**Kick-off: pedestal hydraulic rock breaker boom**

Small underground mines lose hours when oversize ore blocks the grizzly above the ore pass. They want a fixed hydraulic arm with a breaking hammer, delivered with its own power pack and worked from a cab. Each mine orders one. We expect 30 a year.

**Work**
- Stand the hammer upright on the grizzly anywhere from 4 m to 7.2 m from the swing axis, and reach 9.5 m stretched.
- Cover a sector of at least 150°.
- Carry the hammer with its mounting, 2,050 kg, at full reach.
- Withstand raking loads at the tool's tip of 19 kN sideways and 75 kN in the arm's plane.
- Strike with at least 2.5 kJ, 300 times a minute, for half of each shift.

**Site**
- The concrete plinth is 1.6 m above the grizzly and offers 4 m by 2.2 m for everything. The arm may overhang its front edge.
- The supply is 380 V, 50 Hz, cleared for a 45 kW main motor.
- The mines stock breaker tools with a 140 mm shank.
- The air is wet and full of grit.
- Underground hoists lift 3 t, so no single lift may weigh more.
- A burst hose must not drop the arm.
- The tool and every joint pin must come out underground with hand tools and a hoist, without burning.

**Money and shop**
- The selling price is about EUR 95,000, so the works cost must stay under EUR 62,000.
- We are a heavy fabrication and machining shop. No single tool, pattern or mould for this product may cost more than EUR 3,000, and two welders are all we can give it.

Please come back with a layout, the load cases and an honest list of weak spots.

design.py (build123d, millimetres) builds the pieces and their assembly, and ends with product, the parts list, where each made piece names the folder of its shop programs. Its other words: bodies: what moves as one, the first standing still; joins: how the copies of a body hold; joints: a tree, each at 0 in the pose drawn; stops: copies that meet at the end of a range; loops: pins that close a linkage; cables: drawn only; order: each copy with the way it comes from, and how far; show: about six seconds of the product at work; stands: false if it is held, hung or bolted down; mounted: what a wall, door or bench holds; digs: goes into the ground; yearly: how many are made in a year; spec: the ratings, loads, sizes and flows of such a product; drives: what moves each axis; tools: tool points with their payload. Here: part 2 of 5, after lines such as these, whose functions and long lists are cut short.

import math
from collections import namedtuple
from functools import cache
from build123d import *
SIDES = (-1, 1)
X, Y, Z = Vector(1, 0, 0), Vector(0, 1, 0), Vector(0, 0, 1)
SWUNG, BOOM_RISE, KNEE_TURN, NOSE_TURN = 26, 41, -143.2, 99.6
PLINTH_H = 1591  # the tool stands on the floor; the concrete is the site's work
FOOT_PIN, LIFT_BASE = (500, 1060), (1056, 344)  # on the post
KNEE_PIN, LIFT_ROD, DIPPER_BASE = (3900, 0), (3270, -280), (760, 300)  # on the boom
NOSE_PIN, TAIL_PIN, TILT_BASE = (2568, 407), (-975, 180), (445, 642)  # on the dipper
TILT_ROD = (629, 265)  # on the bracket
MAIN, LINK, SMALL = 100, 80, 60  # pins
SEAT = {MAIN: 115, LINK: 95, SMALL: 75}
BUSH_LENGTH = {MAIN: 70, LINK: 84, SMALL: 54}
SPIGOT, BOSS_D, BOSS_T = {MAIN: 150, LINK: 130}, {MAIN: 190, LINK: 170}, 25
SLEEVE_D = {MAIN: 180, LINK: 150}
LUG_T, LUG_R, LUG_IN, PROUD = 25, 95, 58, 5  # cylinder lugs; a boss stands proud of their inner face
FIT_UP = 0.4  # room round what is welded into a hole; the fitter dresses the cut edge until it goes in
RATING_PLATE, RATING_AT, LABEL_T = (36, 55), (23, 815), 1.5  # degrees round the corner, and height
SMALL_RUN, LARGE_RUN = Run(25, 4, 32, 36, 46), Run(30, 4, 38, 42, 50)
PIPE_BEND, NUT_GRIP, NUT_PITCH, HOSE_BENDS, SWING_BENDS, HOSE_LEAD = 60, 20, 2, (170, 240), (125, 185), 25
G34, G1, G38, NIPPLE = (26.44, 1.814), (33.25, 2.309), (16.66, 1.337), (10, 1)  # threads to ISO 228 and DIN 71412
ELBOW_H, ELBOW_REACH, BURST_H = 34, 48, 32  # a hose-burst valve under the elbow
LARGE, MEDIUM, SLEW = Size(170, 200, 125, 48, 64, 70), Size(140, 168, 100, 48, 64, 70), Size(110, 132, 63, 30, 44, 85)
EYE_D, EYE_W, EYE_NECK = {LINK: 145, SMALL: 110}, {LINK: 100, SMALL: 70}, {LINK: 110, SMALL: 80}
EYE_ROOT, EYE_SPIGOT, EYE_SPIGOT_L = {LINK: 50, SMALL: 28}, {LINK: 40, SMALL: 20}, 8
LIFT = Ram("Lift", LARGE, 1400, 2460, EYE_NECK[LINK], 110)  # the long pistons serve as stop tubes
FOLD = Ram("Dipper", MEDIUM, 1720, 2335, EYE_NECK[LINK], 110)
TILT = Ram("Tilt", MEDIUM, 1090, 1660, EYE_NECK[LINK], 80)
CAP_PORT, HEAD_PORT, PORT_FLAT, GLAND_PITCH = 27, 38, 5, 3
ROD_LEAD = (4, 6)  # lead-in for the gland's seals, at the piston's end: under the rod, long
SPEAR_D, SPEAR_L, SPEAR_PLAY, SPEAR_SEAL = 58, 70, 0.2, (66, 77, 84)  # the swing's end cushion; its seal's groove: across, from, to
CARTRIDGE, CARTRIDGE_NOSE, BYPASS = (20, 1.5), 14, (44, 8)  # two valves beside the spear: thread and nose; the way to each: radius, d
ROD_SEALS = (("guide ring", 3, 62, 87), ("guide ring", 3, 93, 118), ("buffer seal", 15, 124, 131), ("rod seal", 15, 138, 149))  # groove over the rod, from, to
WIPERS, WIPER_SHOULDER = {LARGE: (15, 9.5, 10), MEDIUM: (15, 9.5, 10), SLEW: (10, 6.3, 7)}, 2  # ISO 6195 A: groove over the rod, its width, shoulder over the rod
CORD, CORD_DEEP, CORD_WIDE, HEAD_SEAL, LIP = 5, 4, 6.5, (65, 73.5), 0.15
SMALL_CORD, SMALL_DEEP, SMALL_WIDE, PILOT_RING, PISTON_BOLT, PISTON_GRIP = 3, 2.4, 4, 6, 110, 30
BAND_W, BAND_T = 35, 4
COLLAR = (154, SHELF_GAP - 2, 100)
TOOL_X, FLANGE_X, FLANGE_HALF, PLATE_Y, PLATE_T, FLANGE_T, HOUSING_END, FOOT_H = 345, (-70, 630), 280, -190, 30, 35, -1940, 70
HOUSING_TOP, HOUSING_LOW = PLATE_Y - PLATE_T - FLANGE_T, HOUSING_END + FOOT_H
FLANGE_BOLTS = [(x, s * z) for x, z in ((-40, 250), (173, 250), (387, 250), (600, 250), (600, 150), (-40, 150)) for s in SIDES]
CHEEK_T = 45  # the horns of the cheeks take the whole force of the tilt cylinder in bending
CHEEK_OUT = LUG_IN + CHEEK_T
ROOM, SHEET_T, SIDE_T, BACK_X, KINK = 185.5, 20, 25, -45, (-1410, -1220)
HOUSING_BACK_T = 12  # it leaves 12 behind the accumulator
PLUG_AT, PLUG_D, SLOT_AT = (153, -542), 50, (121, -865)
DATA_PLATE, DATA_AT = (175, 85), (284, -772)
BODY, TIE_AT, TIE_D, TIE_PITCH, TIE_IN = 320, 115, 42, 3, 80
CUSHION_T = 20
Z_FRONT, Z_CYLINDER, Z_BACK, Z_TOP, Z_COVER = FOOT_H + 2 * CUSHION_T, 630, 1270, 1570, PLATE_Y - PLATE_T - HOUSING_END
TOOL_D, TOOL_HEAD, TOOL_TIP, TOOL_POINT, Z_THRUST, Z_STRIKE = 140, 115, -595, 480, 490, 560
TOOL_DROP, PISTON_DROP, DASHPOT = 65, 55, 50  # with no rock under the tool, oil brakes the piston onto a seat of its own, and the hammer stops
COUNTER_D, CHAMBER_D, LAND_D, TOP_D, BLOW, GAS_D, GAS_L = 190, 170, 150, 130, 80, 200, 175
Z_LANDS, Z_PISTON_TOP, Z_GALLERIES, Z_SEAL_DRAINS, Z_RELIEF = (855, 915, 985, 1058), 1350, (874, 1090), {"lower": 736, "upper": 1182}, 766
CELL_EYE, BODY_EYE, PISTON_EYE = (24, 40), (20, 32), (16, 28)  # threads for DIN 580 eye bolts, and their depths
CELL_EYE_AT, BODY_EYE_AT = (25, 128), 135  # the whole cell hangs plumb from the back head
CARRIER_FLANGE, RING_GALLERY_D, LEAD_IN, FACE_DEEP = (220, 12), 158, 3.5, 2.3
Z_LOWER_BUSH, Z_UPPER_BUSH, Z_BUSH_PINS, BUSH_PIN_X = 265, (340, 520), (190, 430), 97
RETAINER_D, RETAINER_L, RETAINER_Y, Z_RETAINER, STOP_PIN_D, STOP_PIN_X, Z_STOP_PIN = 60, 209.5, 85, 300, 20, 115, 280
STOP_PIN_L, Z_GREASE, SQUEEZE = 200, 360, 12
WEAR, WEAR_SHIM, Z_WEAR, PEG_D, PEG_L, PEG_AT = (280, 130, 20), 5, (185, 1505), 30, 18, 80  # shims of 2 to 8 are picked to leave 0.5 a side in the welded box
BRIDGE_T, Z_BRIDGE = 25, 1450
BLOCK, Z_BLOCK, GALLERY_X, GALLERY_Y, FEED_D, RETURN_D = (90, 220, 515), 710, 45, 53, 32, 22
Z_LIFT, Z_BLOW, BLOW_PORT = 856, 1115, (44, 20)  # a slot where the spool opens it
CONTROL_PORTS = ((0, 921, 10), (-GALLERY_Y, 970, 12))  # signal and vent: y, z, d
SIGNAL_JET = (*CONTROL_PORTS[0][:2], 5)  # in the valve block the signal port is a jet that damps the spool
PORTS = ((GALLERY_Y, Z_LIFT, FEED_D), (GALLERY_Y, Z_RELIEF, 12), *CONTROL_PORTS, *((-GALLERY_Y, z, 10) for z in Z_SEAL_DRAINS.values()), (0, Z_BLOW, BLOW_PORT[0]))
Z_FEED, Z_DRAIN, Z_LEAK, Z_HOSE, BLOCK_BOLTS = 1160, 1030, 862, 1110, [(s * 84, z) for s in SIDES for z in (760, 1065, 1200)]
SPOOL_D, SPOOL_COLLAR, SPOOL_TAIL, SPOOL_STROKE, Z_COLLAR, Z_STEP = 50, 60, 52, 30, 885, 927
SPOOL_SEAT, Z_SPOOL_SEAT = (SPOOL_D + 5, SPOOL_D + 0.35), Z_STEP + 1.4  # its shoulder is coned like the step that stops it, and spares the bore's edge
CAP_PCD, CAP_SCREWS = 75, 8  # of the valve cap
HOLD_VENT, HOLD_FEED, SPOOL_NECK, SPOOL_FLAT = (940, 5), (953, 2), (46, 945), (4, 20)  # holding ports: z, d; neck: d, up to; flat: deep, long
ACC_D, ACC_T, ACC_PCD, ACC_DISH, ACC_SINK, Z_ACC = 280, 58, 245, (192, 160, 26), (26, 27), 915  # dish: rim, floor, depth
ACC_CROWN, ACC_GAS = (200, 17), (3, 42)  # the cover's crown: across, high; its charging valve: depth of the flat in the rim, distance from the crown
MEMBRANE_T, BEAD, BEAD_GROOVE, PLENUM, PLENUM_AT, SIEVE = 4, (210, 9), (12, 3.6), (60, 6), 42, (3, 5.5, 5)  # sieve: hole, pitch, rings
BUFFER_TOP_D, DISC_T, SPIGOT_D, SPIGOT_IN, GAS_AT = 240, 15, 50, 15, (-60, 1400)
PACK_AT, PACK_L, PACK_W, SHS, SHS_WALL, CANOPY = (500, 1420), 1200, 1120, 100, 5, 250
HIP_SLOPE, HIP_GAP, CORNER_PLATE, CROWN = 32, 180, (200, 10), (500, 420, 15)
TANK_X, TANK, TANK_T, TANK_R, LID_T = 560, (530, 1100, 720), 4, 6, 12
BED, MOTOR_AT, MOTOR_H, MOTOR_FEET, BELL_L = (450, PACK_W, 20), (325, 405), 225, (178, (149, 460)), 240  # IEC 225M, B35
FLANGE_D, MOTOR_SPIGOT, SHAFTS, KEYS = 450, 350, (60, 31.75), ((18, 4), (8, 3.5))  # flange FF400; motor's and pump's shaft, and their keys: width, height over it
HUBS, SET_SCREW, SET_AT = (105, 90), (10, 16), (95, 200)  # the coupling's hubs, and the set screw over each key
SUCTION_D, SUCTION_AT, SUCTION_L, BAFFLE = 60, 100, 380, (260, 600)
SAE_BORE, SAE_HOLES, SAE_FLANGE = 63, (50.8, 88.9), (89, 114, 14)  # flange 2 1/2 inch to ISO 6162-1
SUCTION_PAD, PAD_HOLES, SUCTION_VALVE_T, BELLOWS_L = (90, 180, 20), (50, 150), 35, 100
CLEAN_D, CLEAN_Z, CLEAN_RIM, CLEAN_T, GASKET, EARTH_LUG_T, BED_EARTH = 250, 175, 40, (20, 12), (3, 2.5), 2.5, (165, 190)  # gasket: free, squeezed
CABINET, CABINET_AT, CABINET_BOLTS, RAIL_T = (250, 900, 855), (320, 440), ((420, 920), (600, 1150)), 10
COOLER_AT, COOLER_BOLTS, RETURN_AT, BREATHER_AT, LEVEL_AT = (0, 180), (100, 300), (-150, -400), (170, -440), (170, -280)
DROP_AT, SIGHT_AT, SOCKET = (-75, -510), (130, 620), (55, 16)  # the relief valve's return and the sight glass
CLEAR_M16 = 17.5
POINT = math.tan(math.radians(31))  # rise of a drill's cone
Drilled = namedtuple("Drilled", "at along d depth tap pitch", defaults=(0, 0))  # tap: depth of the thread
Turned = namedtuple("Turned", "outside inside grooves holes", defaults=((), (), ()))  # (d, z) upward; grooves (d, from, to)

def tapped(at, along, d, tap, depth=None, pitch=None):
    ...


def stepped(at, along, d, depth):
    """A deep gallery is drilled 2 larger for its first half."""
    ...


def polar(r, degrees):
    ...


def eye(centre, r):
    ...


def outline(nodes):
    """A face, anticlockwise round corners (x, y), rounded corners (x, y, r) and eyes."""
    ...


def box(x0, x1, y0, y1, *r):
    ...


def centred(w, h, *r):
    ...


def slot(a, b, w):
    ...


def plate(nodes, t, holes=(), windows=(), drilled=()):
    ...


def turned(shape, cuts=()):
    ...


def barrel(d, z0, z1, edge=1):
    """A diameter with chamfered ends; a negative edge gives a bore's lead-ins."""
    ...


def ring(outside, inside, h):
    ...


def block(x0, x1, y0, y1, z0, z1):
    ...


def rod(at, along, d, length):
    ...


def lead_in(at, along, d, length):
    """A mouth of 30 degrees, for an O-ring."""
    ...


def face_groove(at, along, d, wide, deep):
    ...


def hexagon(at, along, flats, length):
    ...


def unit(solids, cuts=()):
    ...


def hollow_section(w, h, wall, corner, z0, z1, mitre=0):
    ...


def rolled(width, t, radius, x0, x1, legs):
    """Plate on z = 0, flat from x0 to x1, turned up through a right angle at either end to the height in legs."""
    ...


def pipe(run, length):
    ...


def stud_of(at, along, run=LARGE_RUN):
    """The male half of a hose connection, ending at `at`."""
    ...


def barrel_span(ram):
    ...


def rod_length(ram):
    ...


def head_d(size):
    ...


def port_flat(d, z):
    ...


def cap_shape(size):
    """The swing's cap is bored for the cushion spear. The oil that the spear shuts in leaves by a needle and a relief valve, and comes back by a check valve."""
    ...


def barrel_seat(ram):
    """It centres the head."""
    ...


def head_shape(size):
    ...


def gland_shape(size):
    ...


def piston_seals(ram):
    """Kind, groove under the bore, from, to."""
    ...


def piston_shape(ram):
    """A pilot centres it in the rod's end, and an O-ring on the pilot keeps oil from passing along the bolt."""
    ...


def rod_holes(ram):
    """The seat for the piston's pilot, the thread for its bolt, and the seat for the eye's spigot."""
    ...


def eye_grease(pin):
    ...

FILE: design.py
def eye_bevel(pin):
    """Along the neck: the groove for the weld to the rod, and the spigot that centres it."""
    neck, spigot, clear = EYE_NECK[pin], EYE_SPIGOT[pin] - 0.1, EYE_D[pin] + 35
    return [(clear, neck - (clear - EYE_ROOT[pin]) * 0.4), (EYE_ROOT[pin], neck), (spigot, neck), (spigot, neck + EYE_SPIGOT_L - 1), (spigot - 2, neck + EYE_SPIGOT_L)]


def feed_length(ram):
    return barrel_span(ram)[1] + HEAD_PORT - ELBOW_REACH - FEED_ENDS[ram]


FEED_ENDS = {LIFT: 680, FOLD: 520, TILT: 480}
COLLAR_GREASE = [tapped((0, s * (COLLAR[1] - BUSH_LENGTH[SMALL]) / 2, COLLAR[2]), -Z, NIPPLE[0], 8, (COLLAR[2] - SEAT[SMALL]) / 2 + 3, NIPPLE[1]) for s in SIDES]  # they face the window


@cache
def make_barrel(ram):
    start, end = barrel_span(ram)
    return unit([ring(ram.size.outside, ram.size.bore, end - start)], [barrel_seat(ram)])  # honed H8 in one with its head, after welding


@cache
def make_rod(ram):
    countersink = Solid.make_cone(ram.size.pilot / 2 + 1.5, ram.size.pilot / 2 - 1, 2.5)
    return turned(Turned([(ram.size.rod - ROD_LEAD[0], 0), (ram.size.rod, ROD_LEAD[1]), (ram.size.rod, rod_length(ram))], holes=rod_holes(ram)), [countersink])


@cache
def make_cap(size):
    return turned(cap_shape(size), [port_flat(size.outside, CAP_PORT).rotate(Axis.Z, angle) for angle in ((0, 90, -90) if size is SLEW else (0,))])


@cache
def make_head(size):
    return turned(head_shape(size), [port_flat(head_d(size), HEAD_PORT)])


@cache
def make_gland(size):
    return turned(gland_shape(size))


@cache
def make_piston(ram):
    return turned(piston_shape(ram))


@cache
def make_eye(pin, longer=0):
    r, neck = EYE_D[pin] / 2, EYE_NECK[pin]
    stub = [(neck + longer, s * (r - 15)) for s in SIDES] * bool(longer)
    return plate([eye((0, 0), r), (neck, 15 - r), *stub, (neck, r - 15)], EYE_W[pin], [((0, 0), SEAT[pin])], drilled=[eye_grease(pin)])


@cache
def make_rod_eye(pin):
    bevel = eye_bevel(pin)
    with BuildPart() as piece:
        add(make_eye(pin, 2 * EYE_SPIGOT_L))
        with BuildSketch(Plane.XY.offset(EYE_W[pin] / 2)):
            Polygon((-EYE_D[pin], 0), (bevel[-1][1], 0), *((x, d / 2) for d, x in reversed(bevel)), (-EYE_D[pin], bevel[0][0] / 2), align=None)
        revolve(axis=Axis((0, 0, EYE_W[pin] / 2), X), mode=Mode.INTERSECT)
    return piece.part


@cache
def make_collar():
    w, h, t = COLLAR
    sockets = [rod((0, s * h / 2, t / 2), -Y * s, SEAT[SMALL], BUSH_LENGTH[SMALL]) for s in SIDES]
    return unit([plate([(-52, -h / 2), (52, -h / 2), (w / 2, -55), (w / 2, 55), (52, h / 2), (-52, h / 2), (-w / 2, 55), (-w / 2, -55)], t, [((0, 0), SLEW.outside + FIT_UP)])], sockets + COLLAR_GREASE)


@cache
def make_feed_pipe(ram):
    return pipe(SMALL_RUN, feed_length(ram))


def feed_offset(size):
    return head_d(size) / 2 - PORT_FLAT + BURST_H + ELBOW_H


def band_bolts(size):
    return -size.outside / 2 - 20, size.outside / 2 + 20, feed_offset(size) + SMALL_RUN.tube + 4


@cache
def make_band(size):
    """Half of the clamp that holds the feed tube to the barrel."""
    bolts, out, low, tube = band_bolts(size), feed_offset(size), -Z * BAND_W / 2, SMALL_RUN.tube
    solids = [rod(low, Z, size.outside + 2 * BAND_T, BAND_W), rod(low + X * out, Z, tube + 2 * BAND_T, BAND_W), block(bolts[0] - 13, bolts[-1] + 13, 0, BAND_T + 1, -BAND_W / 2, BAND_W / 2)]
    return unit(solids, [rod(low, Z, size.outside, BAND_W), rod(low + X * out, Z, tube, BAND_W), block(-250, 250, -200, 1, -BAND_W, BAND_W), *(rod(X * x, Y, 11, 10) for x in bolts)])


@cache
def make_seal(running, seat, h, cup=0):
    """Its lip is drawn free, into the face that it runs on. With a cup it is a U-ring that opens downward."""
    a, b = running / 2, seat / 2
    wall = b - a
    with BuildPart() as piece:
        with BuildSketch(Plane.XZ):
            lip = [(a - LIP * wall, 0.35 * h), (a - LIP * wall, 0.15 * h), (a + 0.1 * wall, 0)]
            Polygon((a + 0.1 * wall, h), *lip, *[(a + 0.3 * wall, 0), (a + wall / 2, cup), (b - 0.25 * wall, 0)] * bool(cup), (b, 0), (b, h), align=None)
        revolve(axis=Axis.Z)
    return piece.part


def make_rod_seal(size, kind):
    _, over, z0, z1 = next(row for row in ROD_SEALS if row[0] == kind)
    h = z1 - z0 - 0.5
    return ring(size.rod + over, size.rod + 0.1, h) if kind == "guide ring" else make_seal(size.rod, size.rod + over, h, 5 * (kind == "rod seal"))


@cache
def make_wiper(size):
    """Its lip stands out through the gland's shoulder, and is drawn free."""
    (over, wide, mouth), d = WIPERS[size], size.rod
    h, tip = wide - 0.5, wide + WIPER_SHOULDER + 3
    return turned(Turned([(d + over, 0), (d + over, h), (d + mouth - 1, h), (d + 2, tip)], [(d + 1, 0), (d + 2, h), (d - 0.8, tip)]))


def make_piston_seal(ram, kind):
    _, under, z0, z1 = next(row for row in piston_seals(ram) if row[0] == kind)
    bore, h = ram.size.bore, z1 - z0 - 0.5
    return ring(bore - 0.1, bore - under, h) if kind == "wear ring" else make_seal(bore, bore - under, h)


@cache
def make_head_seal(size):
    """Hard polyurethane, which does not extrude into the gland's gap."""
    return make_seal(size.bore, size.bore - 2 * CORD_DEEP, HEAD_SEAL[1] - HEAD_SEAL[0] - 0.5)


@cache
def make_spear_seal():
    groove, z0, z1 = SPEAR_SEAL
    return make_seal(SPEAR_D - SPEAR_PLAY, groove, z1 - z0 - 0.5)


@cache
def make_cartridge(high):
    """Its nose seals in the cavity; its setting screw is locked by a nut."""
    return unit([rod(-Z * 30, Z, CARTRIDGE_NOSE - 0.1, 19), rod(-Z * 11, Z, CARTRIDGE[0], 11), hexagon((0, 0, 0), Z, 24, high - 12), hexagon(Z * (high - 12), Z, 13, 5), rod(Z * (high - 7), Z, 8, 7)])


@cache
def make_o_ring(bore, cord):
    with BuildPart() as piece:
        Torus((bore + cord) / 2, cord / 2)
    return piece.part


# ---- Bracket and housing

FRONT_X, REAR_X = TOOL_X + ROOM, TOOL_X - ROOM - SHEET_T
GAS_HOLE = (-GAS_AT[0], HOUSING_END + GAS_AT[1])  # in line with the back head's charging valve
SLOPE = (REAR_X - BACK_X, KINK[1] - KINK[0])
DATA_SCREWS = [(a * (DATA_PLATE[0] / 2 - 9), b * (DATA_PLATE[1] / 2 - 9)) for a in SIDES for b in SIDES]
DATA_HOLES = [tapped((DATA_AT[0] + x, DATA_AT[1] + y, 0), Z, 5, 11) for x, y in DATA_SCREWS]


@cache
def make_bracket_plate():
    return plate(box(*FLANGE_X, -FLANGE_HALF, FLANGE_HALF, 25), PLATE_T, [(spot, 26) for spot in FLANGE_BOLTS])


@cache
def make_bracket_cheek():
    nodes = [(-55, PLATE_Y), (590, PLATE_Y), (590, 45, 60), eye(TILT_ROD, LUG_R), (292, 76, 30), eye((0, 0), 110), (-55, -120, 20)]
    return plate(nodes, CHEEK_T, [((0, 0), SLEEVE_D[LINK] + FIT_UP), (TILT_ROD, SPIGOT[LINK] + FIT_UP)])


@cache
def make_bracket_front():
    return plate(box(-CHEEK_OUT - 10, CHEEK_OUT + 10, PLATE_Y, 15), SHEET_T)


@cache
def make_gusset(h):
    root, toe = CHEEK_OUT, FLANGE_HALF - 25
    return plate([(root, 0), (toe, 0), (toe, 15), (root + 15, h), (root, h)], SHEET_T)


@cache
def make_housing_flange():
    half = [(BACK_X + HOUSING_BACK_T + 2, -100), (-10, -ACC_D / 2 - 5), (20, -ACC_D / 2 - 5), (20, -ROOM), (FRONT_X, -ROOM)]  # it lets the accumulator pass
    return plate(box(*FLANGE_X, -FLANGE_HALF, FLANGE_HALF, 25), FLANGE_T, [(spot, 26) for spot in FLANGE_BOLTS], [[*half, *((x, -y) for x, y in reversed(half))]])


@cache
def make_housing_foot():
    return plate(centred(510, 490, 30), FOOT_H, [((0, 0), TOOL_D + 20)])


@cache
def make_housing_side():
    nodes = [(FLANGE_X[0] + 4, HOUSING_TOP), (BACK_X - 10, -610, 200), (BACK_X - 10, KINK[1] - 4, 60), (REAR_X - 20, KINK[0], 60), (REAR_X - 20, -1780, 60), (REAR_X - 40, HOUSING_LOW),
             (FRONT_X + 40, HOUSING_LOW), (FRONT_X + 32, -640, 400), (FRONT_X + 65, HOUSING_TOP)]
    holes = [(PLUG_AT, PLUG_D), *(((TOOL_X + s * STOP_PIN_X, HOUSING_END + Z_STOP_PIN), 36) for s in SIDES)]
    return plate(nodes, SIDE_T, holes, [slot((SLOT_AT[0], SLOT_AT[1] - 42), (SLOT_AT[0], SLOT_AT[1] + 42), 42)], DATA_HOLES)


@cache
def make_data_plate():
    return plate(centred(*DATA_PLATE, 4), LABEL_T, [(spot, 5.5) for spot in DATA_SCREWS])


def end_wall(top, *holes):
    return plate(box(-ROOM, ROOM, HOUSING_LOW, top), SHEET_T, [*holes, *(((s * RETAINER_Y, HOUSING_END + Z_RETAINER), RETAINER_D + 8) for s in SIDES)])  # to drive the retainers out


@cache
def make_housing_front():
    return end_wall(HOUSING_TOP)


@cache
def make_housing_rear():
    return end_wall(KINK[0], ((0, HOUSING_END + Z_GREASE), 36))  # for the grease gun


@cache
def make_housing_slope():
    return plate(box(-ROOM, ROOM, 0, round(math.hypot(*SLOPE)) - 14), SHEET_T)


@cache
def make_housing_back():
    y = HOUSING_END + Z_HOSE
    return plate(box(-ROOM, ROOM, KINK[1], HOUSING_TOP - 110), HOUSING_BACK_T, [(GAS_HOLE, PLUG_D)], [box(-110, 110, y - 70, y + 70, 40)])


@cache
def make_housing_rib(length):
    return plate([(0, 0), (0, -length), (8, -length), (FLANGE_HALF - ROOM - SIDE_T - 10, 0)], SHEET_T)


@cache
def make_peg():
    return ring(PEG_D, 0, PEG_L)


@cache
def make_wear_plate(t):
    return plate(centred(*WEAR[:2], 10), t, [((s * PEG_AT, 0), PEG_D + 1) for s in SIDES])


@cache
def make_bridge():
    """It drops in over the valve and backs the upper rear wear plate; the bracket keeps it down."""
    return plate(box(0.5 - ROOM, ROOM - 0.5, HOUSING_END + Z_BRIDGE, HOUSING_END + Z_COVER - 0.5), BRIDGE_T, windows=[slot(*((s * 45, HOUSING_END + Z_COVER - 60) for s in SIDES), 40)])


@cache
def make_bridge_seat():
    face, back, ledge = TOOL_X - ROOM, TOOL_X - ROOM - BRIDGE_T, HOUSING_END + Z_BRIDGE
    return plate([(back - 50, ledge - 22), (face, ledge - 22), (face, ledge), (back, ledge), (back, ledge + 190), (back - 8, ledge + 205), (back - 50, ledge + 205)], SHEET_T)


@cache
def make_cushion():
    a, b, c = ROOM - 0.3, ROOM - PEG_L - 4, PEG_AT + PEG_D  # notched to pass the pegs
    quarter = [Vector(b, c), Vector(a, c), Vector(a, a), Vector(c, a), Vector(c, b)]
    return plate([tuple(p.rotate(Axis.Z, 90 * k))[:2] for k in range(4) for p in quarter], CUSHION_T, [((0, 0), TOOL_D + 20)])


@cache
def make_housing_plug():
    return turned(Turned([(PLUG_D - 4, -SIDE_T), (PLUG_D + 0.6, 4 - SIDE_T), (PLUG_D + 0.6, 0), (PLUG_D + 26, 0), (PLUG_D + 26, 6), (PLUG_D + 14, 12)]), [hexagon(Z * 2, Z, 36, 10)])


# ---- Percussion cell

TIES = [(a * TIE_AT, b * TIE_AT) for a in SIDES for b in SIDES]
HALF, STEP = BODY / 2, (COUNTER_D - LAND_D) / 2 * POINT


def eye_holes(x, y, z, size):
    return [tapped((x, s * y, z), -Z, *size) for s in SIDES]


FRONT_HEAD_HOLES = [Drilled(Z * Z_CYLINDER, -Z, CHAMBER_D, Z_CYLINDER - Z_FRONT + 1), Drilled(Z * Z_FRONT, Z, COUNTER_D, Z_UPPER_BUSH[1] - Z_FRONT),
                    *(tapped((*spot, Z_CYLINDER), -Z, TIE_D, TIE_IN + 6, pitch=TIE_PITCH) for spot in TIES),
                    *(Drilled((-HALF, s * RETAINER_Y, Z_RETAINER), X, RETAINER_D + 0.5, BODY + 1) for s in SIDES),
                    *(Drilled((x, -HALF, z), Y, STOP_PIN_D, BODY + 1) for x, z in [(STOP_PIN_X, Z_STOP_PIN), (-STOP_PIN_X, Z_STOP_PIN), *((BUSH_PIN_X, z) for z in Z_BUSH_PINS)]),
                    tapped((HALF, 0, Z_GREASE), -X, NIPPLE[0], 8, HALF - COUNTER_D / 2 + 2, NIPPLE[1]), *eye_holes(0, BODY_EYE_AT, Z_CYLINDER, BODY_EYE)]
CYLINDER_ENDS = ((Z * Z_CYLINDER, Z), (Z * Z_BACK, -Z))
CYLINDER_HOLES = [Drilled(Z * Z_BACK, -Z, LAND_D, Z_BACK - Z_CYLINDER + 1), *(Drilled(at, along, COUNTER_D, abs(z - at.Z)) for (at, along), z in zip(CYLINDER_ENDS, Z_GALLERIES)),
                  *(Drilled((*spot, Z_BACK), -Z, TIE_D + 2, Z_BACK - Z_CYLINDER + 1) for spot in TIES), *(Drilled((HALF, y, z), -X, d, HALF - 45) for y, z, d in PORTS),
                  *(tapped((HALF, y, z), -X, 16, 24) for y, z in BLOCK_BOLTS), *eye_holes(0, BODY_EYE_AT, Z_BACK, BODY_EYE)]
RING_GALLERIES = [(z - d / 2 - 1, d + 2) for _, z, d in CONTROL_PORTS]  # from, wide
BACK_HEAD_HOLES = [Drilled(Z * Z_BACK, Z, GAS_D, GAS_L), Drilled(Z * Z_TOP, -Z, SPIGOT_D + 0.5, SPIGOT_IN + 20), *(Drilled((*spot, Z_TOP), -Z, TIE_D + 2, Z_TOP - Z_BACK + 1) for spot in TIES),
                   tapped((HALF, *GAS_AT), -X, G38[0], 14, pitch=G38[1]), Drilled((HALF, *GAS_AT), -X, 10, HALF - 60), *eye_holes(*CELL_EYE_AT, Z_TOP, CELL_EYE)]
ACC_BOLTS = [polar(ACC_PCD / 2, 45 + 30 * k) for k in range(12)]
ACC_MOUNTS = ACC_BOLTS[::3]  # these run on into the valve block
Z_BLOCK_TOP, LARGE_PLUG = Z_BLOCK + BLOCK[2], (36, 2)
PLUGGED = [((GALLERY_X, s * GALLERY_Y, Z_BLOCK_TOP), -Z, d, Z_BLOCK_TOP - z) for s, d, z in ((1, FEED_D, Z_RELIEF - 7), (-1, RETURN_D, Z_SEAL_DRAINS["lower"] - 7))]
PLUGGED += [((GALLERY_X, s * BLOCK[1] / 2, z), -Y * s, d, BLOCK[1] / 2) for s, z, d in ((1, Z_FEED, FEED_D), (-1, Z_DRAIN, RETURN_D), (-1, Z_LEAK, 8))]
PLUGGED += [((GALLERY_X, -BLOCK[1] / 2, HOLD_VENT[0]), Y, 8, (BLOCK[1] - SPOOL_D) / 2 - 10)]
CAP_BOLTS = [polar(CAP_PCD / 2, 360 * (k + 0.5) / CAP_SCREWS) for k in range(CAP_SCREWS)]
BLOCK_PORTS = [SIGNAL_JET if port == CONTROL_PORTS[0] else port for port in PORTS[:-1]]
PORT_RINGS = [*(((0, y, z), X, max(d + 6, 18)) for y, z, d in PORTS), ((BLOCK[0], PLENUM_AT, Z_ACC), -X, PLENUM[0] + 8)]  # where, into the block, bore of the O-ring


def plug_hole(at, along, d):
    thread, pitch = LARGE_PLUG if d == FEED_D else G34
    return tapped(at, along, thread, 16, 20, pitch)


BLOCK_HOLES = [Drilled((GALLERY_X, 0, Z_BLOCK), Z, SPOOL_D, Z_FEED + 18 - Z_BLOCK), Drilled((GALLERY_X, 0, Z_BLOCK), Z, SPOOL_COLLAR, Z_STEP - Z_BLOCK),
               *(h for at, along, d, depth in PLUGGED for h in (plug_hole(at, along, d), *stepped(at, along, d, depth))),
               *(Drilled((0, y, z), X, d, GALLERY_X) for y, z, d in BLOCK_PORTS), *(Drilled((0, y, z), X, CLEAR_M16, BLOCK[0] + 1) for y, z in BLOCK_BOLTS),
               *(h for s in SIDES for h in (tapped((BLOCK[0], s * GALLERY_Y, Z_HOSE), -X, G1[0], 20, 24, G1[1]), Drilled((BLOCK[0], s * GALLERY_Y, Z_HOSE), -X, RETURN_D, BLOCK[0] - GALLERY_X))),
               Drilled((BLOCK[0], GALLERY_Y, Z_ACC), -X, FEED_D, BLOCK[0] - GALLERY_X), *(tapped((BLOCK[0], y, Z_ACC + z), -X, 16, 25) for y, z in ACC_MOUNTS),
               *(tapped((GALLERY_X + x, y, Z_BLOCK), Z, 8, 14) for x, y in CAP_BOLTS), Drilled((GALLERY_X, -SPOOL_D / 2 - 10, HOLD_VENT[0]), Y, HOLD_VENT[1], 12)]
VALVE_MOUTH = ((GALLERY_X, 0, Z_BLOCK), Z, SPOOL_COLLAR, 2)
BLOW_ENDS = [(s * (BLOW_PORT[0] - BLOW_PORT[1]) / 2, Z_BLOW) for s in SIDES]
CARRIER_SEALS = {"lower": ((680, 688, 10), (694, 707, 18), (712, 727, 3), (746, 755, 18)),
                 "upper": ((1156, 1165, 18), (1198, 1213, 3), (1225, 1238, 18), (1262, 1275, 18))}  # from, to, groove over the piston
SEAL_KINDS = {8: "wiper", 13: "U-cup", 9: "buffer seal", 15: "guide ring"}  # by the width of the groove
SEALS_FACE = {"lower": (-1, 1, 1, 1), "upper": (-1, -1, -1, 1)}  # down or up: the wiper to the dirt, the top cup to the gas, the others to the oil
CARRIER_RINGS = {"lower": ((COUNTER_D, 720),), "upper": ((COUNTER_D, 1214), (GAS_D, Z_BACK + 8))}
CARRIER_BORE = {"lower": TOOL_D, "upper": TOP_D}
# The bore guides the piston by its lands, with 0.035 a side; its stems have 0.05 in the guide rings and 0.1 in the carriers, which they never touch.
LAND_FIT, CARRIER_FIT, CARRIER_PLAY = LAND_D - 0.07, COUNTER_D - 0.04, 0.2
DASHPOT_D = LAND_FIT + CARRIER_PLAY


def carrier_shape(which):
    """Its flange is clamped between two blocks, and the bore beyond its nose is a ring gallery. A groove behind the buffer seal drains to the return;
    in the lower one another, ahead of that seal, leads what the dashpot presses along the stem back to the feed."""
    fit, bore, (flange, thick), ways = CARRIER_FIT, CARRIER_BORE[which] + CARRIER_PLAY, CARRIER_FLANGE, {Z_SEAL_DRAINS[which]: (X, -X)}
    if which == "lower":
        pilot, low, seat = CHAMBER_D - 0.1, Z_CYLINDER - 20, Z_LANDS[0] - PISTON_DROP
        outside = [(pilot - 3, low), (pilot, low + 3), (pilot, Z_CYLINDER), *barrel(flange - 1, Z_CYLINDER, Z_CYLINDER + thick), (fit, Z_CYLINDER + thick), (fit, seat + DASHPOT - 2), (fit - 4, seat + DASHPOT)]
        wiper, ways[Z_RELIEF] = CARRIER_SEALS[which][0][0], (X, Y, -X, -Y)
        inside = [(bore + 3, low), (bore + 1, low + 1), (bore + 1, wiper - 8), (bore, wiper - 6), (bore, seat), (DASHPOT_D, seat), (DASHPOT_D, seat + DASHPOT - 2), (DASHPOT_D + 1, seat + DASHPOT)]
    else:
        pilot, nose, top = GAS_D - 0.1, Z_LANDS[3] + BLOW, Z_BACK + 25
        outside = [(fit - 4, nose), (fit, nose + 2), (fit, Z_BACK - thick), *barrel(flange - 1, Z_BACK - thick, Z_BACK), (pilot, Z_BACK), (pilot, top - 3), (pilot - 3, top)]
        inside = barrel(bore, nose, top, -1)
    grooves = [(CARRIER_BORE[which] + over, z0, z1) for z0, z1, over in CARRIER_SEALS[which]] + [(d - 2 * CORD_DEEP, z, z + CORD_WIDE) for d, z in CARRIER_RINGS[which]]
    grooves += [(d, z - 4, z + 4) for z in ways for d in (CARRIER_BORE[which] + 8, COUNTER_D - 8)]
    return Turned(outside, inside, grooves, [Drilled(out * COUNTER_D / 2 + Z * z, -out, 6, (COUNTER_D - CARRIER_BORE[which]) / 2) for z in ways for out in ways[z]])


SPOOL_FIT, TAIL_FIT, BUSH_FIT = 0.05, 0.08, COUNTER_D - 0.15
BALANCING = [(LAND_D - 2, z, z + 3) for z in (Z_LANDS[0] + 20, Z_LANDS[1] - 16, Z_LANDS[2] + 13, Z_LANDS[3] - 25)]  # grooves that even out the pressure round the lands
HAMMER_PISTON = Turned([(TOOL_HEAD - 6, Z_STRIKE), (TOOL_HEAD, Z_STRIKE + 3), (TOOL_HEAD, Z_STRIKE + 24), (TOOL_D, Z_STRIKE + 36), (TOOL_D, Z_LANDS[0]), (LAND_FIT - 1, Z_LANDS[0]),
                        (LAND_FIT, Z_LANDS[0] + 0.5), (LAND_FIT, Z_LANDS[3]), (TOP_D, Z_LANDS[3]), (TOP_D, Z_PISTON_TOP - 8), (TOP_D - 6, Z_PISTON_TOP)],
                       grooves=[(LAND_D - 12, Z_LANDS[1], Z_LANDS[2]), *BALANCING], holes=[tapped(Z * Z_PISTON_TOP, -Z, *PISTON_EYE)])
BUSH_GROOVES = [(2 * BUSH_PIN_X - STOP_PIN_D - 0.6, z - STOP_PIN_D / 2 - 0.3, z + STOP_PIN_D / 2 + 0.3) for z in Z_BUSH_PINS]
LOWER_BUSH = Turned(barrel(BUSH_FIT, Z_FRONT, Z_LOWER_BUSH, 2), barrel(TOOL_D + 0.5, Z_FRONT, Z_LOWER_BUSH, -3), BUSH_GROOVES[:1])
UPPER_BUSH = Turned([(BUSH_FIT - 4, Z_UPPER_BUSH[0]), (BUSH_FIT, Z_UPPER_BUSH[0] + 2), (BUSH_FIT, Z_UPPER_BUSH[1] - 0.2), (CHAMBER_D, Z_UPPER_BUSH[1] + STEP / 2 - 0.2)],
                    [(TOOL_D + 6.5, Z_UPPER_BUSH[0]), (TOOL_D + 0.5, Z_UPPER_BUSH[0] + 3), (TOOL_D + 0.5, Z_THRUST), (TOOL_HEAD + 3, Z_THRUST + 18), (TOOL_HEAD + 3, Z_UPPER_BUSH[1] + STEP / 2 - 0.2)],
                    [BUSH_GROOVES[1], *((d, Z_GREASE - 4, Z_GREASE + 4) for d in (COUNTER_D - 5, TOOL_D + 5))], [Drilled((HALF - 60, 0, Z_GREASE), -X, 6, 32)])  # the tool's grease way
RETAINER = Turned(barrel(RETAINER_D, -RETAINER_L / 2, RETAINER_L / 2, 2))
SPOOL_END = Z_BLOW - BLOW_PORT[1] / 2 + SPOOL_STROKE
Z_SPOOL_NECK = Z_SPOOL_SEAT + (SPOOL_SEAT[0] - SPOOL_SEAT[1]) / 2 * POINT
# The spool holds itself at either end, whatever leaks past the piston: up, its neck opens the signal chamber to the return; down, two holes feed the chamber from its bore.
SPOOL = Turned([(SPOOL_TAIL - 2, Z_COLLAR - 50), (SPOOL_TAIL - TAIL_FIT, Z_COLLAR - 49), (SPOOL_TAIL - TAIL_FIT, Z_COLLAR), (SPOOL_COLLAR - SPOOL_FIT, Z_COLLAR), (SPOOL_COLLAR - SPOOL_FIT, Z_COLLAR + 25),
                (SPOOL_D + 5, Z_COLLAR + 25), (SPOOL_SEAT[0], Z_SPOOL_SEAT), (SPOOL_SEAT[1], Z_SPOOL_NECK), (SPOOL_D - SPOOL_FIT, Z_SPOOL_NECK), (SPOOL_D - SPOOL_FIT, SPOOL_END - 1), (SPOOL_D - 2, SPOOL_END)],
               grooves=[(SPOOL_NECK[0], Z_SPOOL_NECK, SPOOL_NECK[1]), (SPOOL_D - 14, Z_DRAIN - RETURN_D / 2, SPOOL_END - BLOW_PORT[1])],
               holes=[Drilled(Z * SPOOL_END, -Z, 25, SPOOL_END - Z_COLLAR + 51), *(Drilled((s * SPOOL_D / 2, 0, HOLD_FEED[0]), -X * s, HOLD_FEED[1], 14) for s in SIDES)])

CAP_END = Z_COLLAR - SPOOL_STROKE - Z_BLOCK
VALVE_CAP = Turned([(87, -20), (89, -19), (89, 0), (SPOOL_COLLAR - 0.1, 0), (SPOOL_COLLAR - 0.1, CAP_END - 1), (SPOOL_COLLAR - 2, CAP_END)], [(0, -20), (0, CAP_END - 55), (SPOOL_TAIL, CAP_END - 55), (SPOOL_TAIL, CAP_END)],
                   [(SPOOL_COLLAR - 2 * SMALL_DEEP, 8, 8 + SMALL_WIDE)], [Drilled((*spot, 0), -Z, 9, 21) for spot in CAP_BOLTS])


ACC_VALVE = Vector(ACC_D / 2 - ACC_GAS[0], 0, ACC_GAS[1])
SIEVE_HOLES = [Vector(PLENUM_AT, 0) + Vector(*polar(SIEVE[1] * n, 60 * k / max(n, 1))) for n in range(SIEVE[2] + 1) for k in range(max(6 * n, 1))]


def accumulator_shape(cover):
    """Each half is dished toward the diaphragm, whose bead they squeeze. The cover is crowned, and charged through its rim, so that its floor stays whole."""
    (rim, floor, deep), lip = ACC_DISH, ACC_T - 0.45 * MEMBRANE_T
    inside = [(0, 0), (0, ACC_T - deep), (floor, ACC_T - deep), (rim, lip), (BEAD[0], lip), (BEAD[0], ACC_T)]
    bolts = [Drilled((*spot, 0), Z, CLEAR_M16, ACC_T + 1) if cover or spot in ACC_MOUNTS else tapped((*spot, ACC_T), -Z, 16, 28) for spot in ACC_BOLTS]
    if not cover:
        return Turned(barrel(ACC_D, 0, ACC_T), inside, holes=bolts)
    gas = [tapped(ACC_VALVE, -X, G38[0], 14, 17, G38[1]), Drilled(ACC_VALVE - X * 17, -X, 4, 38)]
    return Turned([(ACC_CROWN[0], 0), (ACC_D, ACC_CROWN[1]), *barrel(ACC_D, 0, ACC_T)[2:]], inside, holes=bolts + gas)


BUFFER_L = Z_COVER - Z_TOP - 2 * DISC_T
TOP_BUFFER = Turned([(BUFFER_TOP_D - 30, -SQUEEZE), (BUFFER_TOP_D - 16, 7 - SQUEEZE), (BUFFER_TOP_D, BUFFER_L - 30), (BUFFER_TOP_D, BUFFER_L)],
                    barrel(SPIGOT_D - 0.5, -SQUEEZE, BUFFER_L, -2))  # 75 Shore A, drawn free: the flange bolts squeeze it with about 40 kN
TIE_L, SPIGOT_L = Z_TOP + 50 - (Z_CYLINDER - TIE_IN), SPIGOT_IN + BUFFER_L + 2 * DISC_T - 6


def cell_body(z0, z1, holes):
    return unit([block(-HALF, HALF, -HALF, HALF, z0, z1)], holes)


@cache
def make_front_head():
    return cell_body(Z_FRONT, Z_CYLINDER, FRONT_HEAD_HOLES)


@cache
def make_hammer_cylinder():
    mouths = [cut for at, along in CYLINDER_ENDS for cut in (rod(at, along, *CARRIER_FLANGE), lead_in(at + along * CARRIER_FLANGE[1], along, COUNTER_D, LEAD_IN))]
    galleries = [rod(Z * z, Z, RING_GALLERY_D, wide) for z, wide in RING_GALLERIES]
    return cell_body(Z_CYLINDER, Z_BACK, CYLINDER_HOLES + mouths + galleries)  # the piston's seals sit in two carriers in place of grooves deep in the block


@cache
def make_back_head():
    return cell_body(Z_BACK, Z_TOP, [*BACK_HEAD_HOLES, lead_in(Z * Z_BACK, Z, GAS_D, LEAD_IN)])


@cache
def make_valve_block():
    blow_port = Solid.extrude(Plane.YZ * outline(slot(*BLOW_ENDS, BLOW_PORT[1])), X * (GALLERY_X - 5))
    seats = [face_groove(at, along, bore + 2 * SMALL_CORD, SMALL_WIDE, FACE_DEEP) for at, along, bore in PORT_RINGS]
    return unit([block(0, BLOCK[0], -BLOCK[1] / 2, BLOCK[1] / 2, Z_BLOCK, Z_BLOCK_TOP)], [*BLOCK_HOLES, blow_port, lead_in(*VALVE_MOUTH), *seats])


@cache
def make_carrier(which):
    return turned(carrier_shape(which))


def make_carrier_seal(which, kind):
    z0, z1, over = next(row for row in CARRIER_SEALS[which] if SEAL_KINDS[row[1] - row[0]] == kind)
    stem, h = CARRIER_BORE[which], z1 - z0 - 0.5
    return ring(stem + over, stem + 0.1, h) if kind == "guide ring" else make_seal(stem, stem + over, h, 6 * (kind == "U-cup"))


@cache
def make_hammer_piston():
    return turned(HAMMER_PISTON)


@cache
def make_lower_bush():
    return turned(LOWER_BUSH)


@cache
def make_upper_bush():
    return turned(UPPER_BUSH)


@cache
def make_retainer():
    return turned(RETAINER)


@cache
def make_spool():
    """A flat leads oil past the shoulder that it stops on."""
    deep, long = SPOOL_FLAT
    return turned(SPOOL, [block((SPOOL_D + 5) / 2 - deep, SPOOL_D, -SPOOL_D, SPOOL_D, Z_STEP - long / 2, Z_STEP + long / 2)])


@cache
def make_valve_cap():
    return turned(VALVE_CAP)


@cache
def make_accumulator(cover):
    """Oil enters the body through a field of holes too fine for the diaphragm to be pressed into."""
    sieve = [] if cover else [rod(X * PLENUM_AT, Z, *PLENUM), [rod(spot, Z, SIEVE[0], ACC_T) for spot in SIEVE_HOLES]]
    seats = [block(ACC_VALVE.X, ACC_D, -ACC_D, ACC_D, 0, ACC_T), *(rod((*spot, 0), Z, *ACC_SINK) for spot in ACC_BOLTS)] * cover
    return turned(accumulator_shape(cover), [face_groove(Z * ACC_T, -Z, BEAD[0] + BEAD_GROOVE[0], *BEAD_GROOVE), *sieve, *seats])


@cache
def make_accumulator_diaphragm():
    """A cup that lies on either dish unstretched."""
    (rim, floor, deep), t = ACC_DISH, MEMBRANE_T
    with BuildPart() as piece:
        with BuildSketch(Plane.XZ):
            add(outline([(0, -deep), (floor / 2, -deep, 2 * t), (rim / 2, -t / 2, t / 2), (BEAD[0] / 2, -t / 2), (BEAD[0] / 2, t / 2), ((rim - t) / 2, t / 2, 1.5 * t), ((floor - t) / 2, t - deep, t), (0, t - deep)]))
            with Locations((BEAD[0] / 2, 0)):
                Circle(BEAD[1] / 2)
        revolve(axis=Axis.Z)
    return piece.part


@cache
def make_top_buffer():
    return turned(TOP_BUFFER)


@cache
def make_buffer_disc(d):
    return ring(d, SPIGOT_D + FIT_UP, DISC_T)


@cache
def make_buffer_spigot():
    return ring(SPIGOT_D, SPIGOT_D - 16, SPIGOT_L)


@cache
def make_tie_rod():
    return ring(TIE_D, 0, TIE_L)


@cache
def make_stop_pin():
    return ring(STOP_PIN_D, STOP_PIN_D - 8, STOP_PIN_L)  # drawn as it sits; free it is 20.7


@cache
def make_tool():
    shank = Turned([(TOOL_D, TOOL_TIP), (TOOL_D, Z_THRUST), (TOOL_HEAD, Z_THRUST + 20), (TOOL_HEAD, Z_STRIKE - 3), (TOOL_HEAD - 6, Z_STRIKE)])
    flats = [Pos(-TOOL_D, 0, 0) * Solid.extrude(Plane.YZ * outline(slot((s * RETAINER_Y, Z_RETAINER - 5), (s * RETAINER_Y, Z_RETAINER + TOOL_DROP - 0.25), RETAINER_D + 0.5)), X * 2 * TOOL_D) for s in SIDES]
    facet = Pos(-TOOL_D, 0, 0) * Solid.extrude(Plane.YZ * outline([(10, TOOL_TIP - 1), (TOOL_D, TOOL_TIP - 1), (TOOL_D / 2 + 1, TOOL_TIP + TOOL_POINT)]), X * 2 * TOOL_D)
    return turned(shank, [*flats, *(facet.rotate(Axis.Z, 90 * k) for k in range(4))])


@cache
def make_screw_plug(d):
    return unit([rod(-Z * 12, Z, d, 12), rod((0, 0, 0), Z, round(d) + 6, 4)], [hexagon(-Z * 4, Z, 12 if d < 30 else 19, 8)])


@cache
def make_gas_valve():
    return unit([rod(-Z * 12, Z, G38[0], 12), hexagon((0, 0, 0), Z, 24, 8), rod(Z * 8, Z, 16, 7)])


# ---- Power pack

CROSS_L, LEG_TOP = PACK_W - 2 * SHS, SHS + PACK_L
ROOF = ((PACK_L + CANOPY - CORNER_PLATE[0]) / 2, (PACK_W - CORNER_PLATE[0]) / 2)
HIP_L = round((math.hypot(*ROOF) - HIP_GAP) / math.cos(math.radians(HIP_SLOPE)))
TANK_SHELL = (TANK[1] - 2 * TANK_T, TANK_T, TANK_R, TANK_T - TANK[0] / 2, TANK[0] / 2 - TANK_R - TANK_T, (0, TANK[2]))
PUMP_Z = SHS + BED[2] + MOTOR_H
SUCTION = (MOTOR_AT[1] - BELL_L - SUCTION_AT - PACK_W / 2, PUMP_Z - SHS)  # on the tank's front wall
MOTOR_BOLTS = [(s * MOTOR_FEET[0], y) for s in SIDES for y in MOTOR_FEET[1]]
BED_HOLES = [tapped((MOTOR_AT[0] + x, MOTOR_AT[1] + y, BED[2]), -Z, 16, BED[2] + 1, BED[2] + 1) for x, y in MOTOR_BOLTS]
BED_HOLES.append(tapped((*BED_EARTH, BED[2]), -Z, 12, BED[2] + 1, BED[2] + 1))
CLEAN_BOLTS = [polar((CLEAN_D + CLEAN_RIM) / 2, 60 * k) for k in range(6)]
RIM_HOLES = [tapped((*spot, CLEAN_T[0]), -Z, 12, CLEAN_T[0] + 1, CLEAN_T[0] + 1) for spot in CLEAN_BOLTS]
DRAIN = tapped((0, 20 - CLEAN_D / 2, CLEAN_T[1]), -Z, G34[0], CLEAN_T[1] + 1, CLEAN_T[1] + 1, G34[1])
LID_BOLTS = [(COOLER_AT[0] + a * COOLER_BOLTS[0], COOLER_AT[1] + b * COOLER_BOLTS[1]) for a in SIDES for b in SIDES] + [(RETURN_AT[0], RETURN_AT[1] + s * 95) for s in SIDES]
LID_HOLES = [*(tapped((*spot, LID_T), -Z, 12, LID_T + 1, LID_T + 1) for spot in LID_BOLTS), *(tapped((*spot, LID_T), -Z, G1[0], LID_T + 1, LID_T + 1, G1[1]) for spot in (BREATHER_AT, LEVEL_AT, DROP_AT))]
BELL_BOLTS = [polar(200, 22.5 + 45 * k) for k in range(8)]
PUMP_BOLTS = [(0, s * 90.5) for s in SIDES]  # SAE C flange
FILTER_BOLTS = [(-75 + s * 30, 0) for s in SIDES]
SAE_BOLTS, PAD_BOLTS = centred(*SAE_HOLES), centred(*PAD_HOLES)
PAD_THREADS = [tapped((*spot, SUCTION_PAD[2]), -Z, 12, SUCTION_PAD[2] + 1, SUCTION_PAD[2] + 1) for spot in PAD_BOLTS]


@cache
def make_pack_beam(length):
    return hollow_section(SHS, SHS, SHS_WALL, 2 * SHS_WALL, 0, length)


@cache
def make_cabinet_rail():
    return plate(box(SHS, PACK_W - SHS, -40, 40), RAIL_T, [((y, 0), 13.5) for y in CABINET_BOLTS[0]])


@cache
def make_hip():
    return hollow_section(SHS, SHS, SHS_WALL, 2 * SHS_WALL, 0, HIP_L, 90 - HIP_SLOPE)


@cache
def make_corner_plate():
    return plate(centred(CORNER_PLATE[0], CORNER_PLATE[0], 15), CORNER_PLATE[1])


@cache
def make_crown():
    return plate(centred(*CROWN[:2], 60), CROWN[2])


@cache
def make_motor_bed():
    x, y = MOTOR_AT
    return plate(box(SHS + 5, SHS + BED[0], 0, BED[1]), BED[2], [], [box(x - 110, x + 110, y - 40, y + 40, 20)], BED_HOLES)  # open under the flange


@cache
def make_filter_bracket():
    return plate(box(-135, 0, -40, 40), 10, [(spot, 13.5) for spot in FILTER_BOLTS])


@cache
def make_tank_shell():
    return rolled(*TANK_SHELL)


@cache
def make_tank_front():
    return plate(box(TANK_T - TANK[1] / 2, TANK[1] / 2 - TANK_T, 0, TANK[2]), TANK_T, [(SUCTION, SUCTION_D + FIT_UP)])


@cache
def make_tank_end(opening):
    half, r = TANK[0] / 2, TANK_R + TANK_T
    return plate([(-half, 0), (half, 0, r), (half, TANK[2]), (-half, TANK[2])], TANK_T, [((0, CLEAN_Z), CLEAN_D) if opening else (SIGHT_AT, G1[0] + 1)])


SOCKET_THREAD = tapped(Z * SOCKET[1], -Z, G1[0], SOCKET[1] + 1, SOCKET[1] + 1, G1[1])


@cache
def make_tank_socket():
    return unit([ring(SOCKET[0], 0, SOCKET[1])], [SOCKET_THREAD])


@cache
def make_sight_glass():
    return unit([rod(-Z * 12, Z, G1[0], 12), hexagon((0, 0, 0), Z, 41, 10)], [rod(Z * 8, Z, 28, 2)])


@cache
def make_tank_baffle():
    """It runs along the tank, so that returning oil goes round its far end to reach the suction pipe."""
    return plate(box(TANK_T - TANK[1] / 2, BAFFLE[0], TANK_T, BAFFLE[1]), TANK_T, [(SUCTION, SUCTION_D + FIT_UP)])


@cache
def make_cleaning_rim():
    return unit([ring(CLEAN_D + 2 * CLEAN_RIM, CLEAN_D, CLEAN_T[0])], RIM_HOLES)


@cache
def make_cleaning_gasket():
    return unit([ring(CLEAN_D + 2 * CLEAN_RIM, CLEAN_D, GASKET[0])], [rod((*spot, 0), Z, 13.5, GASKET[0]) for spot in CLEAN_BOLTS])


@cache
def make_cleaning_cover():
    return unit([ring(CLEAN_D + 2 * CLEAN_RIM, 0, CLEAN_T[1])], [DRAIN, *(rod((*spot, 0), Z, 13.5, CLEAN_T[1]) for spot in CLEAN_BOLTS)])


EARTH_MOUTH = (Vector(40, 0, 4.75), X)


@cache
def make_earth_lug():
    return unit([block(-12, 20, -11, 11, 0, EARTH_LUG_T), rod(EARTH_MOUTH[0], -X, 9, 22)], [rod((0, 0, 0), Z, 13, 3), rod(EARTH_MOUTH[0], -X, 6, 18)])


@cache
def make_tank_lid():
    return plate(centred(TANK[0] + 16, TANK[1] + 16, 10), LID_T, [(RETURN_AT, 132)], drilled=LID_HOLES)


@cache
def make_suction_pipe():
    return ring(SUCTION_D, SUCTION_D - 8, SUCTION_L)


MOTOR_GLAND = (Vector(0, 70, 270), -Y)


@cache
def make_motor():
    """Its shaft points to -y from the flange's face."""
    fins = [block(-3, 3, 70, 540, -218, 218).rotate(Axis.Y, 15 * k) for k in range(12)]
    feet = [block(s * MOTOR_FEET[0] - 35, s * MOTOR_FEET[0] + 35, 110, 500, -MOTOR_H, 25 - MOTOR_H) for s in SIDES]
    solids = [rod((0, 0, 0), Y, FLANGE_D, 22), rod((0, 0, 0), -Y, MOTOR_SPIGOT - 0.1, 5), rod((0, 0, 0), Y, 330, 70), rod(Y * 60, Y, 380, 490), rod(Y * 540, Y, 436, 165), *fins, *feet, block(-150, 150, 110, 500, -MOTOR_H, -120),
              block(-95, 95, 100, 300, 170, 315), rod(MOTOR_GLAND[0], Y, 46, 30)]
    return unit(solids, [*(rod((x, y, -MOTOR_H), Z, 19, 25) for x, y in MOTOR_BOLTS), *(rod((x, 0, z), Y, 18.5, 22) for x, z in BELL_BOLTS), rod(MOTOR_GLAND[0], Y, 29, 25),
                         rod(-Y * 5, Y, SHAFTS[0] + 0.1, 185)])


def key(end, z0, z1, room=0):
    wide, over = KEYS[end]
    return block(0, SHAFTS[end] / 2 + over + room, -wide / 2, wide / 2, z0, z1)


@cache
def make_motor_shaft():
    return unit([rod(-Z * 179.9, Z, SHAFTS[0], 319.9), key(0, 15, 135)])


@cache
def make_pump_shaft():
    return unit([rod(Z * (BELL_L - 56), Z, SHAFTS[1], 175.9), key(1, BELL_L - 52, BELL_L - 16)])


@cache
def make_bell_housing():
    shell = Turned([(FLANGE_D, 0), (FLANGE_D, 20), (360, 20), (230, BELL_L - 30), (230, BELL_L)], [(MOTOR_SPIGOT, 0), (MOTOR_SPIGOT, 6), (336, 6), (336, 20), (206, BELL_L - 30), (127, BELL_L - 30), (127, BELL_L)])
    return turned(shell, [*(rod((*spot, 0), Z, CLEAR_M16, 20) for spot in BELL_BOLTS), *(rod((*spot, BELL_L), -Z, 16, 26) for spot in PUMP_BOLTS),
                          rod((90, 0, SET_AT[1]), X, 12, 40)])  # for the hexagon key; too small for a finger


@cache
def make_coupling():
    large, small = (d + 0.02 for d in SHAFTS)
    hubs = Turned([(HUBS[0], 60), (HUBS[0], 130), (135, 130), (135, 185), (HUBS[1], 185), (HUBS[1], 228)], [(large, 60), (large, 145), (20, 145), (20, 180), (small, 180), (small, 228)])
    return turned(hubs, [key(0, 60, 145, 0.4), key(1, 180, 228, 0.4), *(rod(Z * z, X, SET_SCREW[0], HUBS[0]) for z in SET_AT)])


@cache
def make_set_screw():
    d, length = SET_SCREW
    return unit([turned(Turned([(0.7 * d, -length), (d, 0.15 * d - length), (d, 0)]))], [hexagon(-Z * 0.4 * d, Z, d / 2, d)])


PUMP_PORT, PUMP_HALF = (Vector(0, 108, SUCTION_AT), Y), 80
PUMP_INLET = [Vector(PUMP_HALF, y, SUCTION_AT + z) for z, y in SAE_BOLTS]


@cache
def make_pump():
    solids = [block(-60, 60, -108, 108, 0, 18), block(-PUMP_HALF, PUMP_HALF, -72, 72, 18, 200), rod((0, 0, 0), -Z, 126.9, 10), *stud_of(*PUMP_PORT)]
    inlet = [rod((PUMP_HALF, 0, SUCTION_AT), -X, SAE_BORE, 40), *(rod(at, -X, 12, 22) for at in PUMP_INLET)]
    return unit(solids, [*(rod((*spot, 0), Z, CLEAR_M16, 18) for spot in PUMP_BOLTS), *inlet, rod(-Z * 10, Z, SHAFTS[1] + 0.1, 130)])


FILTER_PORTS = [(Vector(-75, s * 96, -45), Y * s) for s in SIDES]
COOLER_PORTS = [(Vector(0, -306, z), -Y) for z in (90, 380)]
RETURN_PORT = (Vector(-116, 0, 50), -X)
FAN_GLAND, LEVEL_GLAND = (Vector(-185, 0, 235), -X), (Vector(0, 0, 75), Z)


RELIEF_PORTS = [(Vector(0, -76, 60), -Y), (Vector(0, 0, 142), Z)]  # to the filter, to the tank


@cache
def make_relief_valve():
    """It stands on the pump's outlet, ahead of every hose; the cartridge points one way and the gauge the other."""
    solids = [hexagon(-Z * NUT_GRIP, Z, LARGE_RUN.flats, NUT_GRIP + 6), rod(Z * 6, Z, 36, 10), block(-40, 40, -40, 40, 16, 106), hexagon((-40, 0, 60), -X, 32, 40), rod((-80, 0, 60), -X, 16, 20),
              rod((40, 0, 60), X, 14, 30), rod((95, -15, 60), Y, 63, 30), *(s for port in RELIEF_PORTS for s in stud_of(*port))]
    return unit(solids, [rod((0, 0, 0), -Z, LARGE_RUN.nut, NUT_GRIP)])


@cache
def make_pressure_filter():
    solids = [block(-135, -15, -60, 60, -90, 0), rod((-75, 0, -90), -Z, 110, 320), hexagon((-75, 0, -410), -Z, 36, 20), *(s for port in FILTER_PORTS for s in stud_of(*port))]
    return unit(solids, [rod((*spot, 0), -Z, 12, 24) for spot in FILTER_BOLTS])


@cache
def make_return_filter():
    solids = [block(-40, 40, -115, 115, 0, 12), rod((0, 0, 0), Z, 160, 95), rod((0, 0, 0), -Z, 130, 280), block(-80, 0, -28, 28, 20, 80), hexagon(Z * 95, Z, 46, 18), *stud_of(*RETURN_PORT)]
    return unit(solids, [rod((0, s * 95, 0), Z, 13.5, 12) for s in SIDES])


@cache
def make_cooler():
    solids = [block(-60, 60, -270, 270, 10, 460), *(block(-120, 120, s * 285 - 35, s * 285 + 35, 0, 10) for s in SIDES), rod((-60, 0, 235), -X, 410, 50), rod((-60, 0, 235), -X, 130, 125)]
    solids += [s for port in COOLER_PORTS for s in stud_of(*port)]
    core = [block(54, 60, -240, 240, z, z + 12) for z in range(50, 420, 24)]
    return unit(solids, [*(rod((a * COOLER_BOLTS[0], b * COOLER_BOLTS[1], 0), Z, 13.5, 10) for a in SIDES for b in SIDES), *core, rod(FAN_GLAND[0], X, 11, 20)])


@cache
def make_suction_hose():
    """A rubber bellows between two steel flanges; unbolted, it comes out sideways."""
    wide, long, t = SAE_FLANGE
    flange = plate(centred(wide, long, 14), t, [(spot, 13.5) for spot in SAE_BOLTS])
    bulge = Solid.make_torus(SAE_BORE / 2 - 3, 11, Plane.XY.offset(BELLOWS_L / 2))
    return unit([flange, Pos(0, 0, BELLOWS_L - t) * flange, rod((0, 0, 0), Z, SAE_BORE + 9, BELLOWS_L), bulge], [rod((0, 0, 0), Z, SAE_BORE, BELLOWS_L)])


@cache
def make_suction_valve():
    """A butterfly valve, drawn open. It has bolts of its own, and stays on the tank when the bellows comes out."""
    (wide, long, _), middle = SUCTION_PAD, SUCTION_VALVE_T / 2
    body = plate(centred(wide, long, 12), SUCTION_VALVE_T, [((0, 0), SAE_BORE), *((spot, 13.5) for spot in PAD_BOLTS)])
    lever = [rod((wide / 2, 0, middle), X, 28, 12), block(wide / 2 + 12, wide / 2 + 18, -16, 140, middle - 12, middle + 12)]
    return unit([body, *lever], [rod((*spot, SUCTION_VALVE_T), -Z, 12, 22) for spot in SAE_BOLTS])


@cache
def make_suction_pad():
    return plate(centred(*SUCTION_PAD[:2], 12), SUCTION_PAD[2], [((0, 0), SUCTION_D - 8)], drilled=PAD_THREADS)


@cache
def make_breather():
    return unit([rod(-Z * 16, Z, G1[0], 16), hexagon((0, 0, 0), Z, 41, 20), rod(Z * 20, Z, 76, 50)])


@cache
def make_level_switch():
    return unit([rod(-Z * 16, Z, G1[0], 16), hexagon((0, 0, 0), Z, 41, 20), block(-20, 20, -20, 20, 20, 75), rod(-Z * 16, -Z, 12, 300), rod(-Z * 270, -Z, 26, 35)], [rod(LEVEL_GLAND[0], -Z, 9, 20)])


LAMPS_AT, STOP_AT = [(CABINET[1] - 140 - 65 * k, CABINET[2] - 90) for k in range(4)], (CABINET[1] - 260, CABINET[2] - 175)
CABINET_GLANDS = [(Vector(-120, 40 + 65 * k, -25), d) for k, d in enumerate((8, 16, 8, 10, 28, 8, 32, 12))]  # pedestal's earth, valve, level switch, fan, motor, pack's earth, mains, cab


@cache
def make_cabinet():
    deep, wide, high = CABINET
    solids = [block(20 - deep, 0, 0, wide, 0, high), block(-deep, 20 - deep, 8, wide - 8, 8, high - 8), block(-deep - 14, -deep, 45, 75, 360, 500), *(rod(at, Z, d + 16, 25) for at, d in CABINET_GLANDS)]
    solids += [rod((10 - deep, wide - 2, z), Z, 16, 70) for z in (110, high - 180)]
    solids += [rod((-70, wide, high - 200), Y, 70, 12), block(-78, -62, wide + 12, wide + 36, high - 240, high - 160)]  # the isolator's handle, worked from behind the boom's sweep
    mounts = [rod((0, y - CABINET_AT[0], z - CABINET_AT[1]), -X, 12, 26) for y in CABINET_BOLTS[0] for z in CABINET_BOLTS[1]]
    return unit(solids, [*mounts, *(rod((-deep, *spot), X, 22, 45) for spot in [*LAMPS_AT, STOP_AT]), *(rod(at, Z, d + 1, 24) for at, d in CABINET_GLANDS)])


@cache
def make_lamp():
    return turned(Turned([(22, -40), (22, 0), (29, 0), (29, 8), (22, 14)]))


@cache
def make_stop_button():
    return turned(Turned([(22, -40), (22, 0), (30, 0), (30, 12), (22, 12), (22, 20), (40, 20), (40, 30), (30, 35)]))


# ---- Where everything goes, in the order in which it is put there

def on(origin, x, z):
    return Plane(origin=origin, x_dir=x, z_dir=z).location


def facing(origin, z):
    return Plane(origin=origin, z_dir=z).location


def point(frame, *p):
    return (frame * Pos(*p)).position


def way_in(frame, v):
    return point(frame, *v) - frame.position


def listed(v):
    return [round(c, 5) for c in v]


PEDESTAL_AT = Pos(0, 0, PLINTH_H) * Rot(0, 0, SWUNG)
POST_AT = on((0, 0, PLINTH_H), -X, Y)
BOOM_AT = POST_AT * Pos(*FOOT_PIN) * Rot(0, 0, BOOM_RISE)
DIPPER_AT = BOOM_AT * Pos(*KNEE_PIN) * Rot(0, 0, KNEE_TURN)
HAMMER_AT = DIPPER_AT * Pos(*NOSE_PIN) * Rot(0, 0, NOSE_TURN)
CELL_AT = HAMMER_AT * on((TOOL_X, HOUSING_END, 0), -X, Y)
PACK = PEDESTAL_AT * Pos(*PACK_AT)
FLIP = {1: Location(), -1: Rot(180, 0, 0)}
PLACES, COPIES, BODIES, JOINS = {}, {}, {"base": []}, []
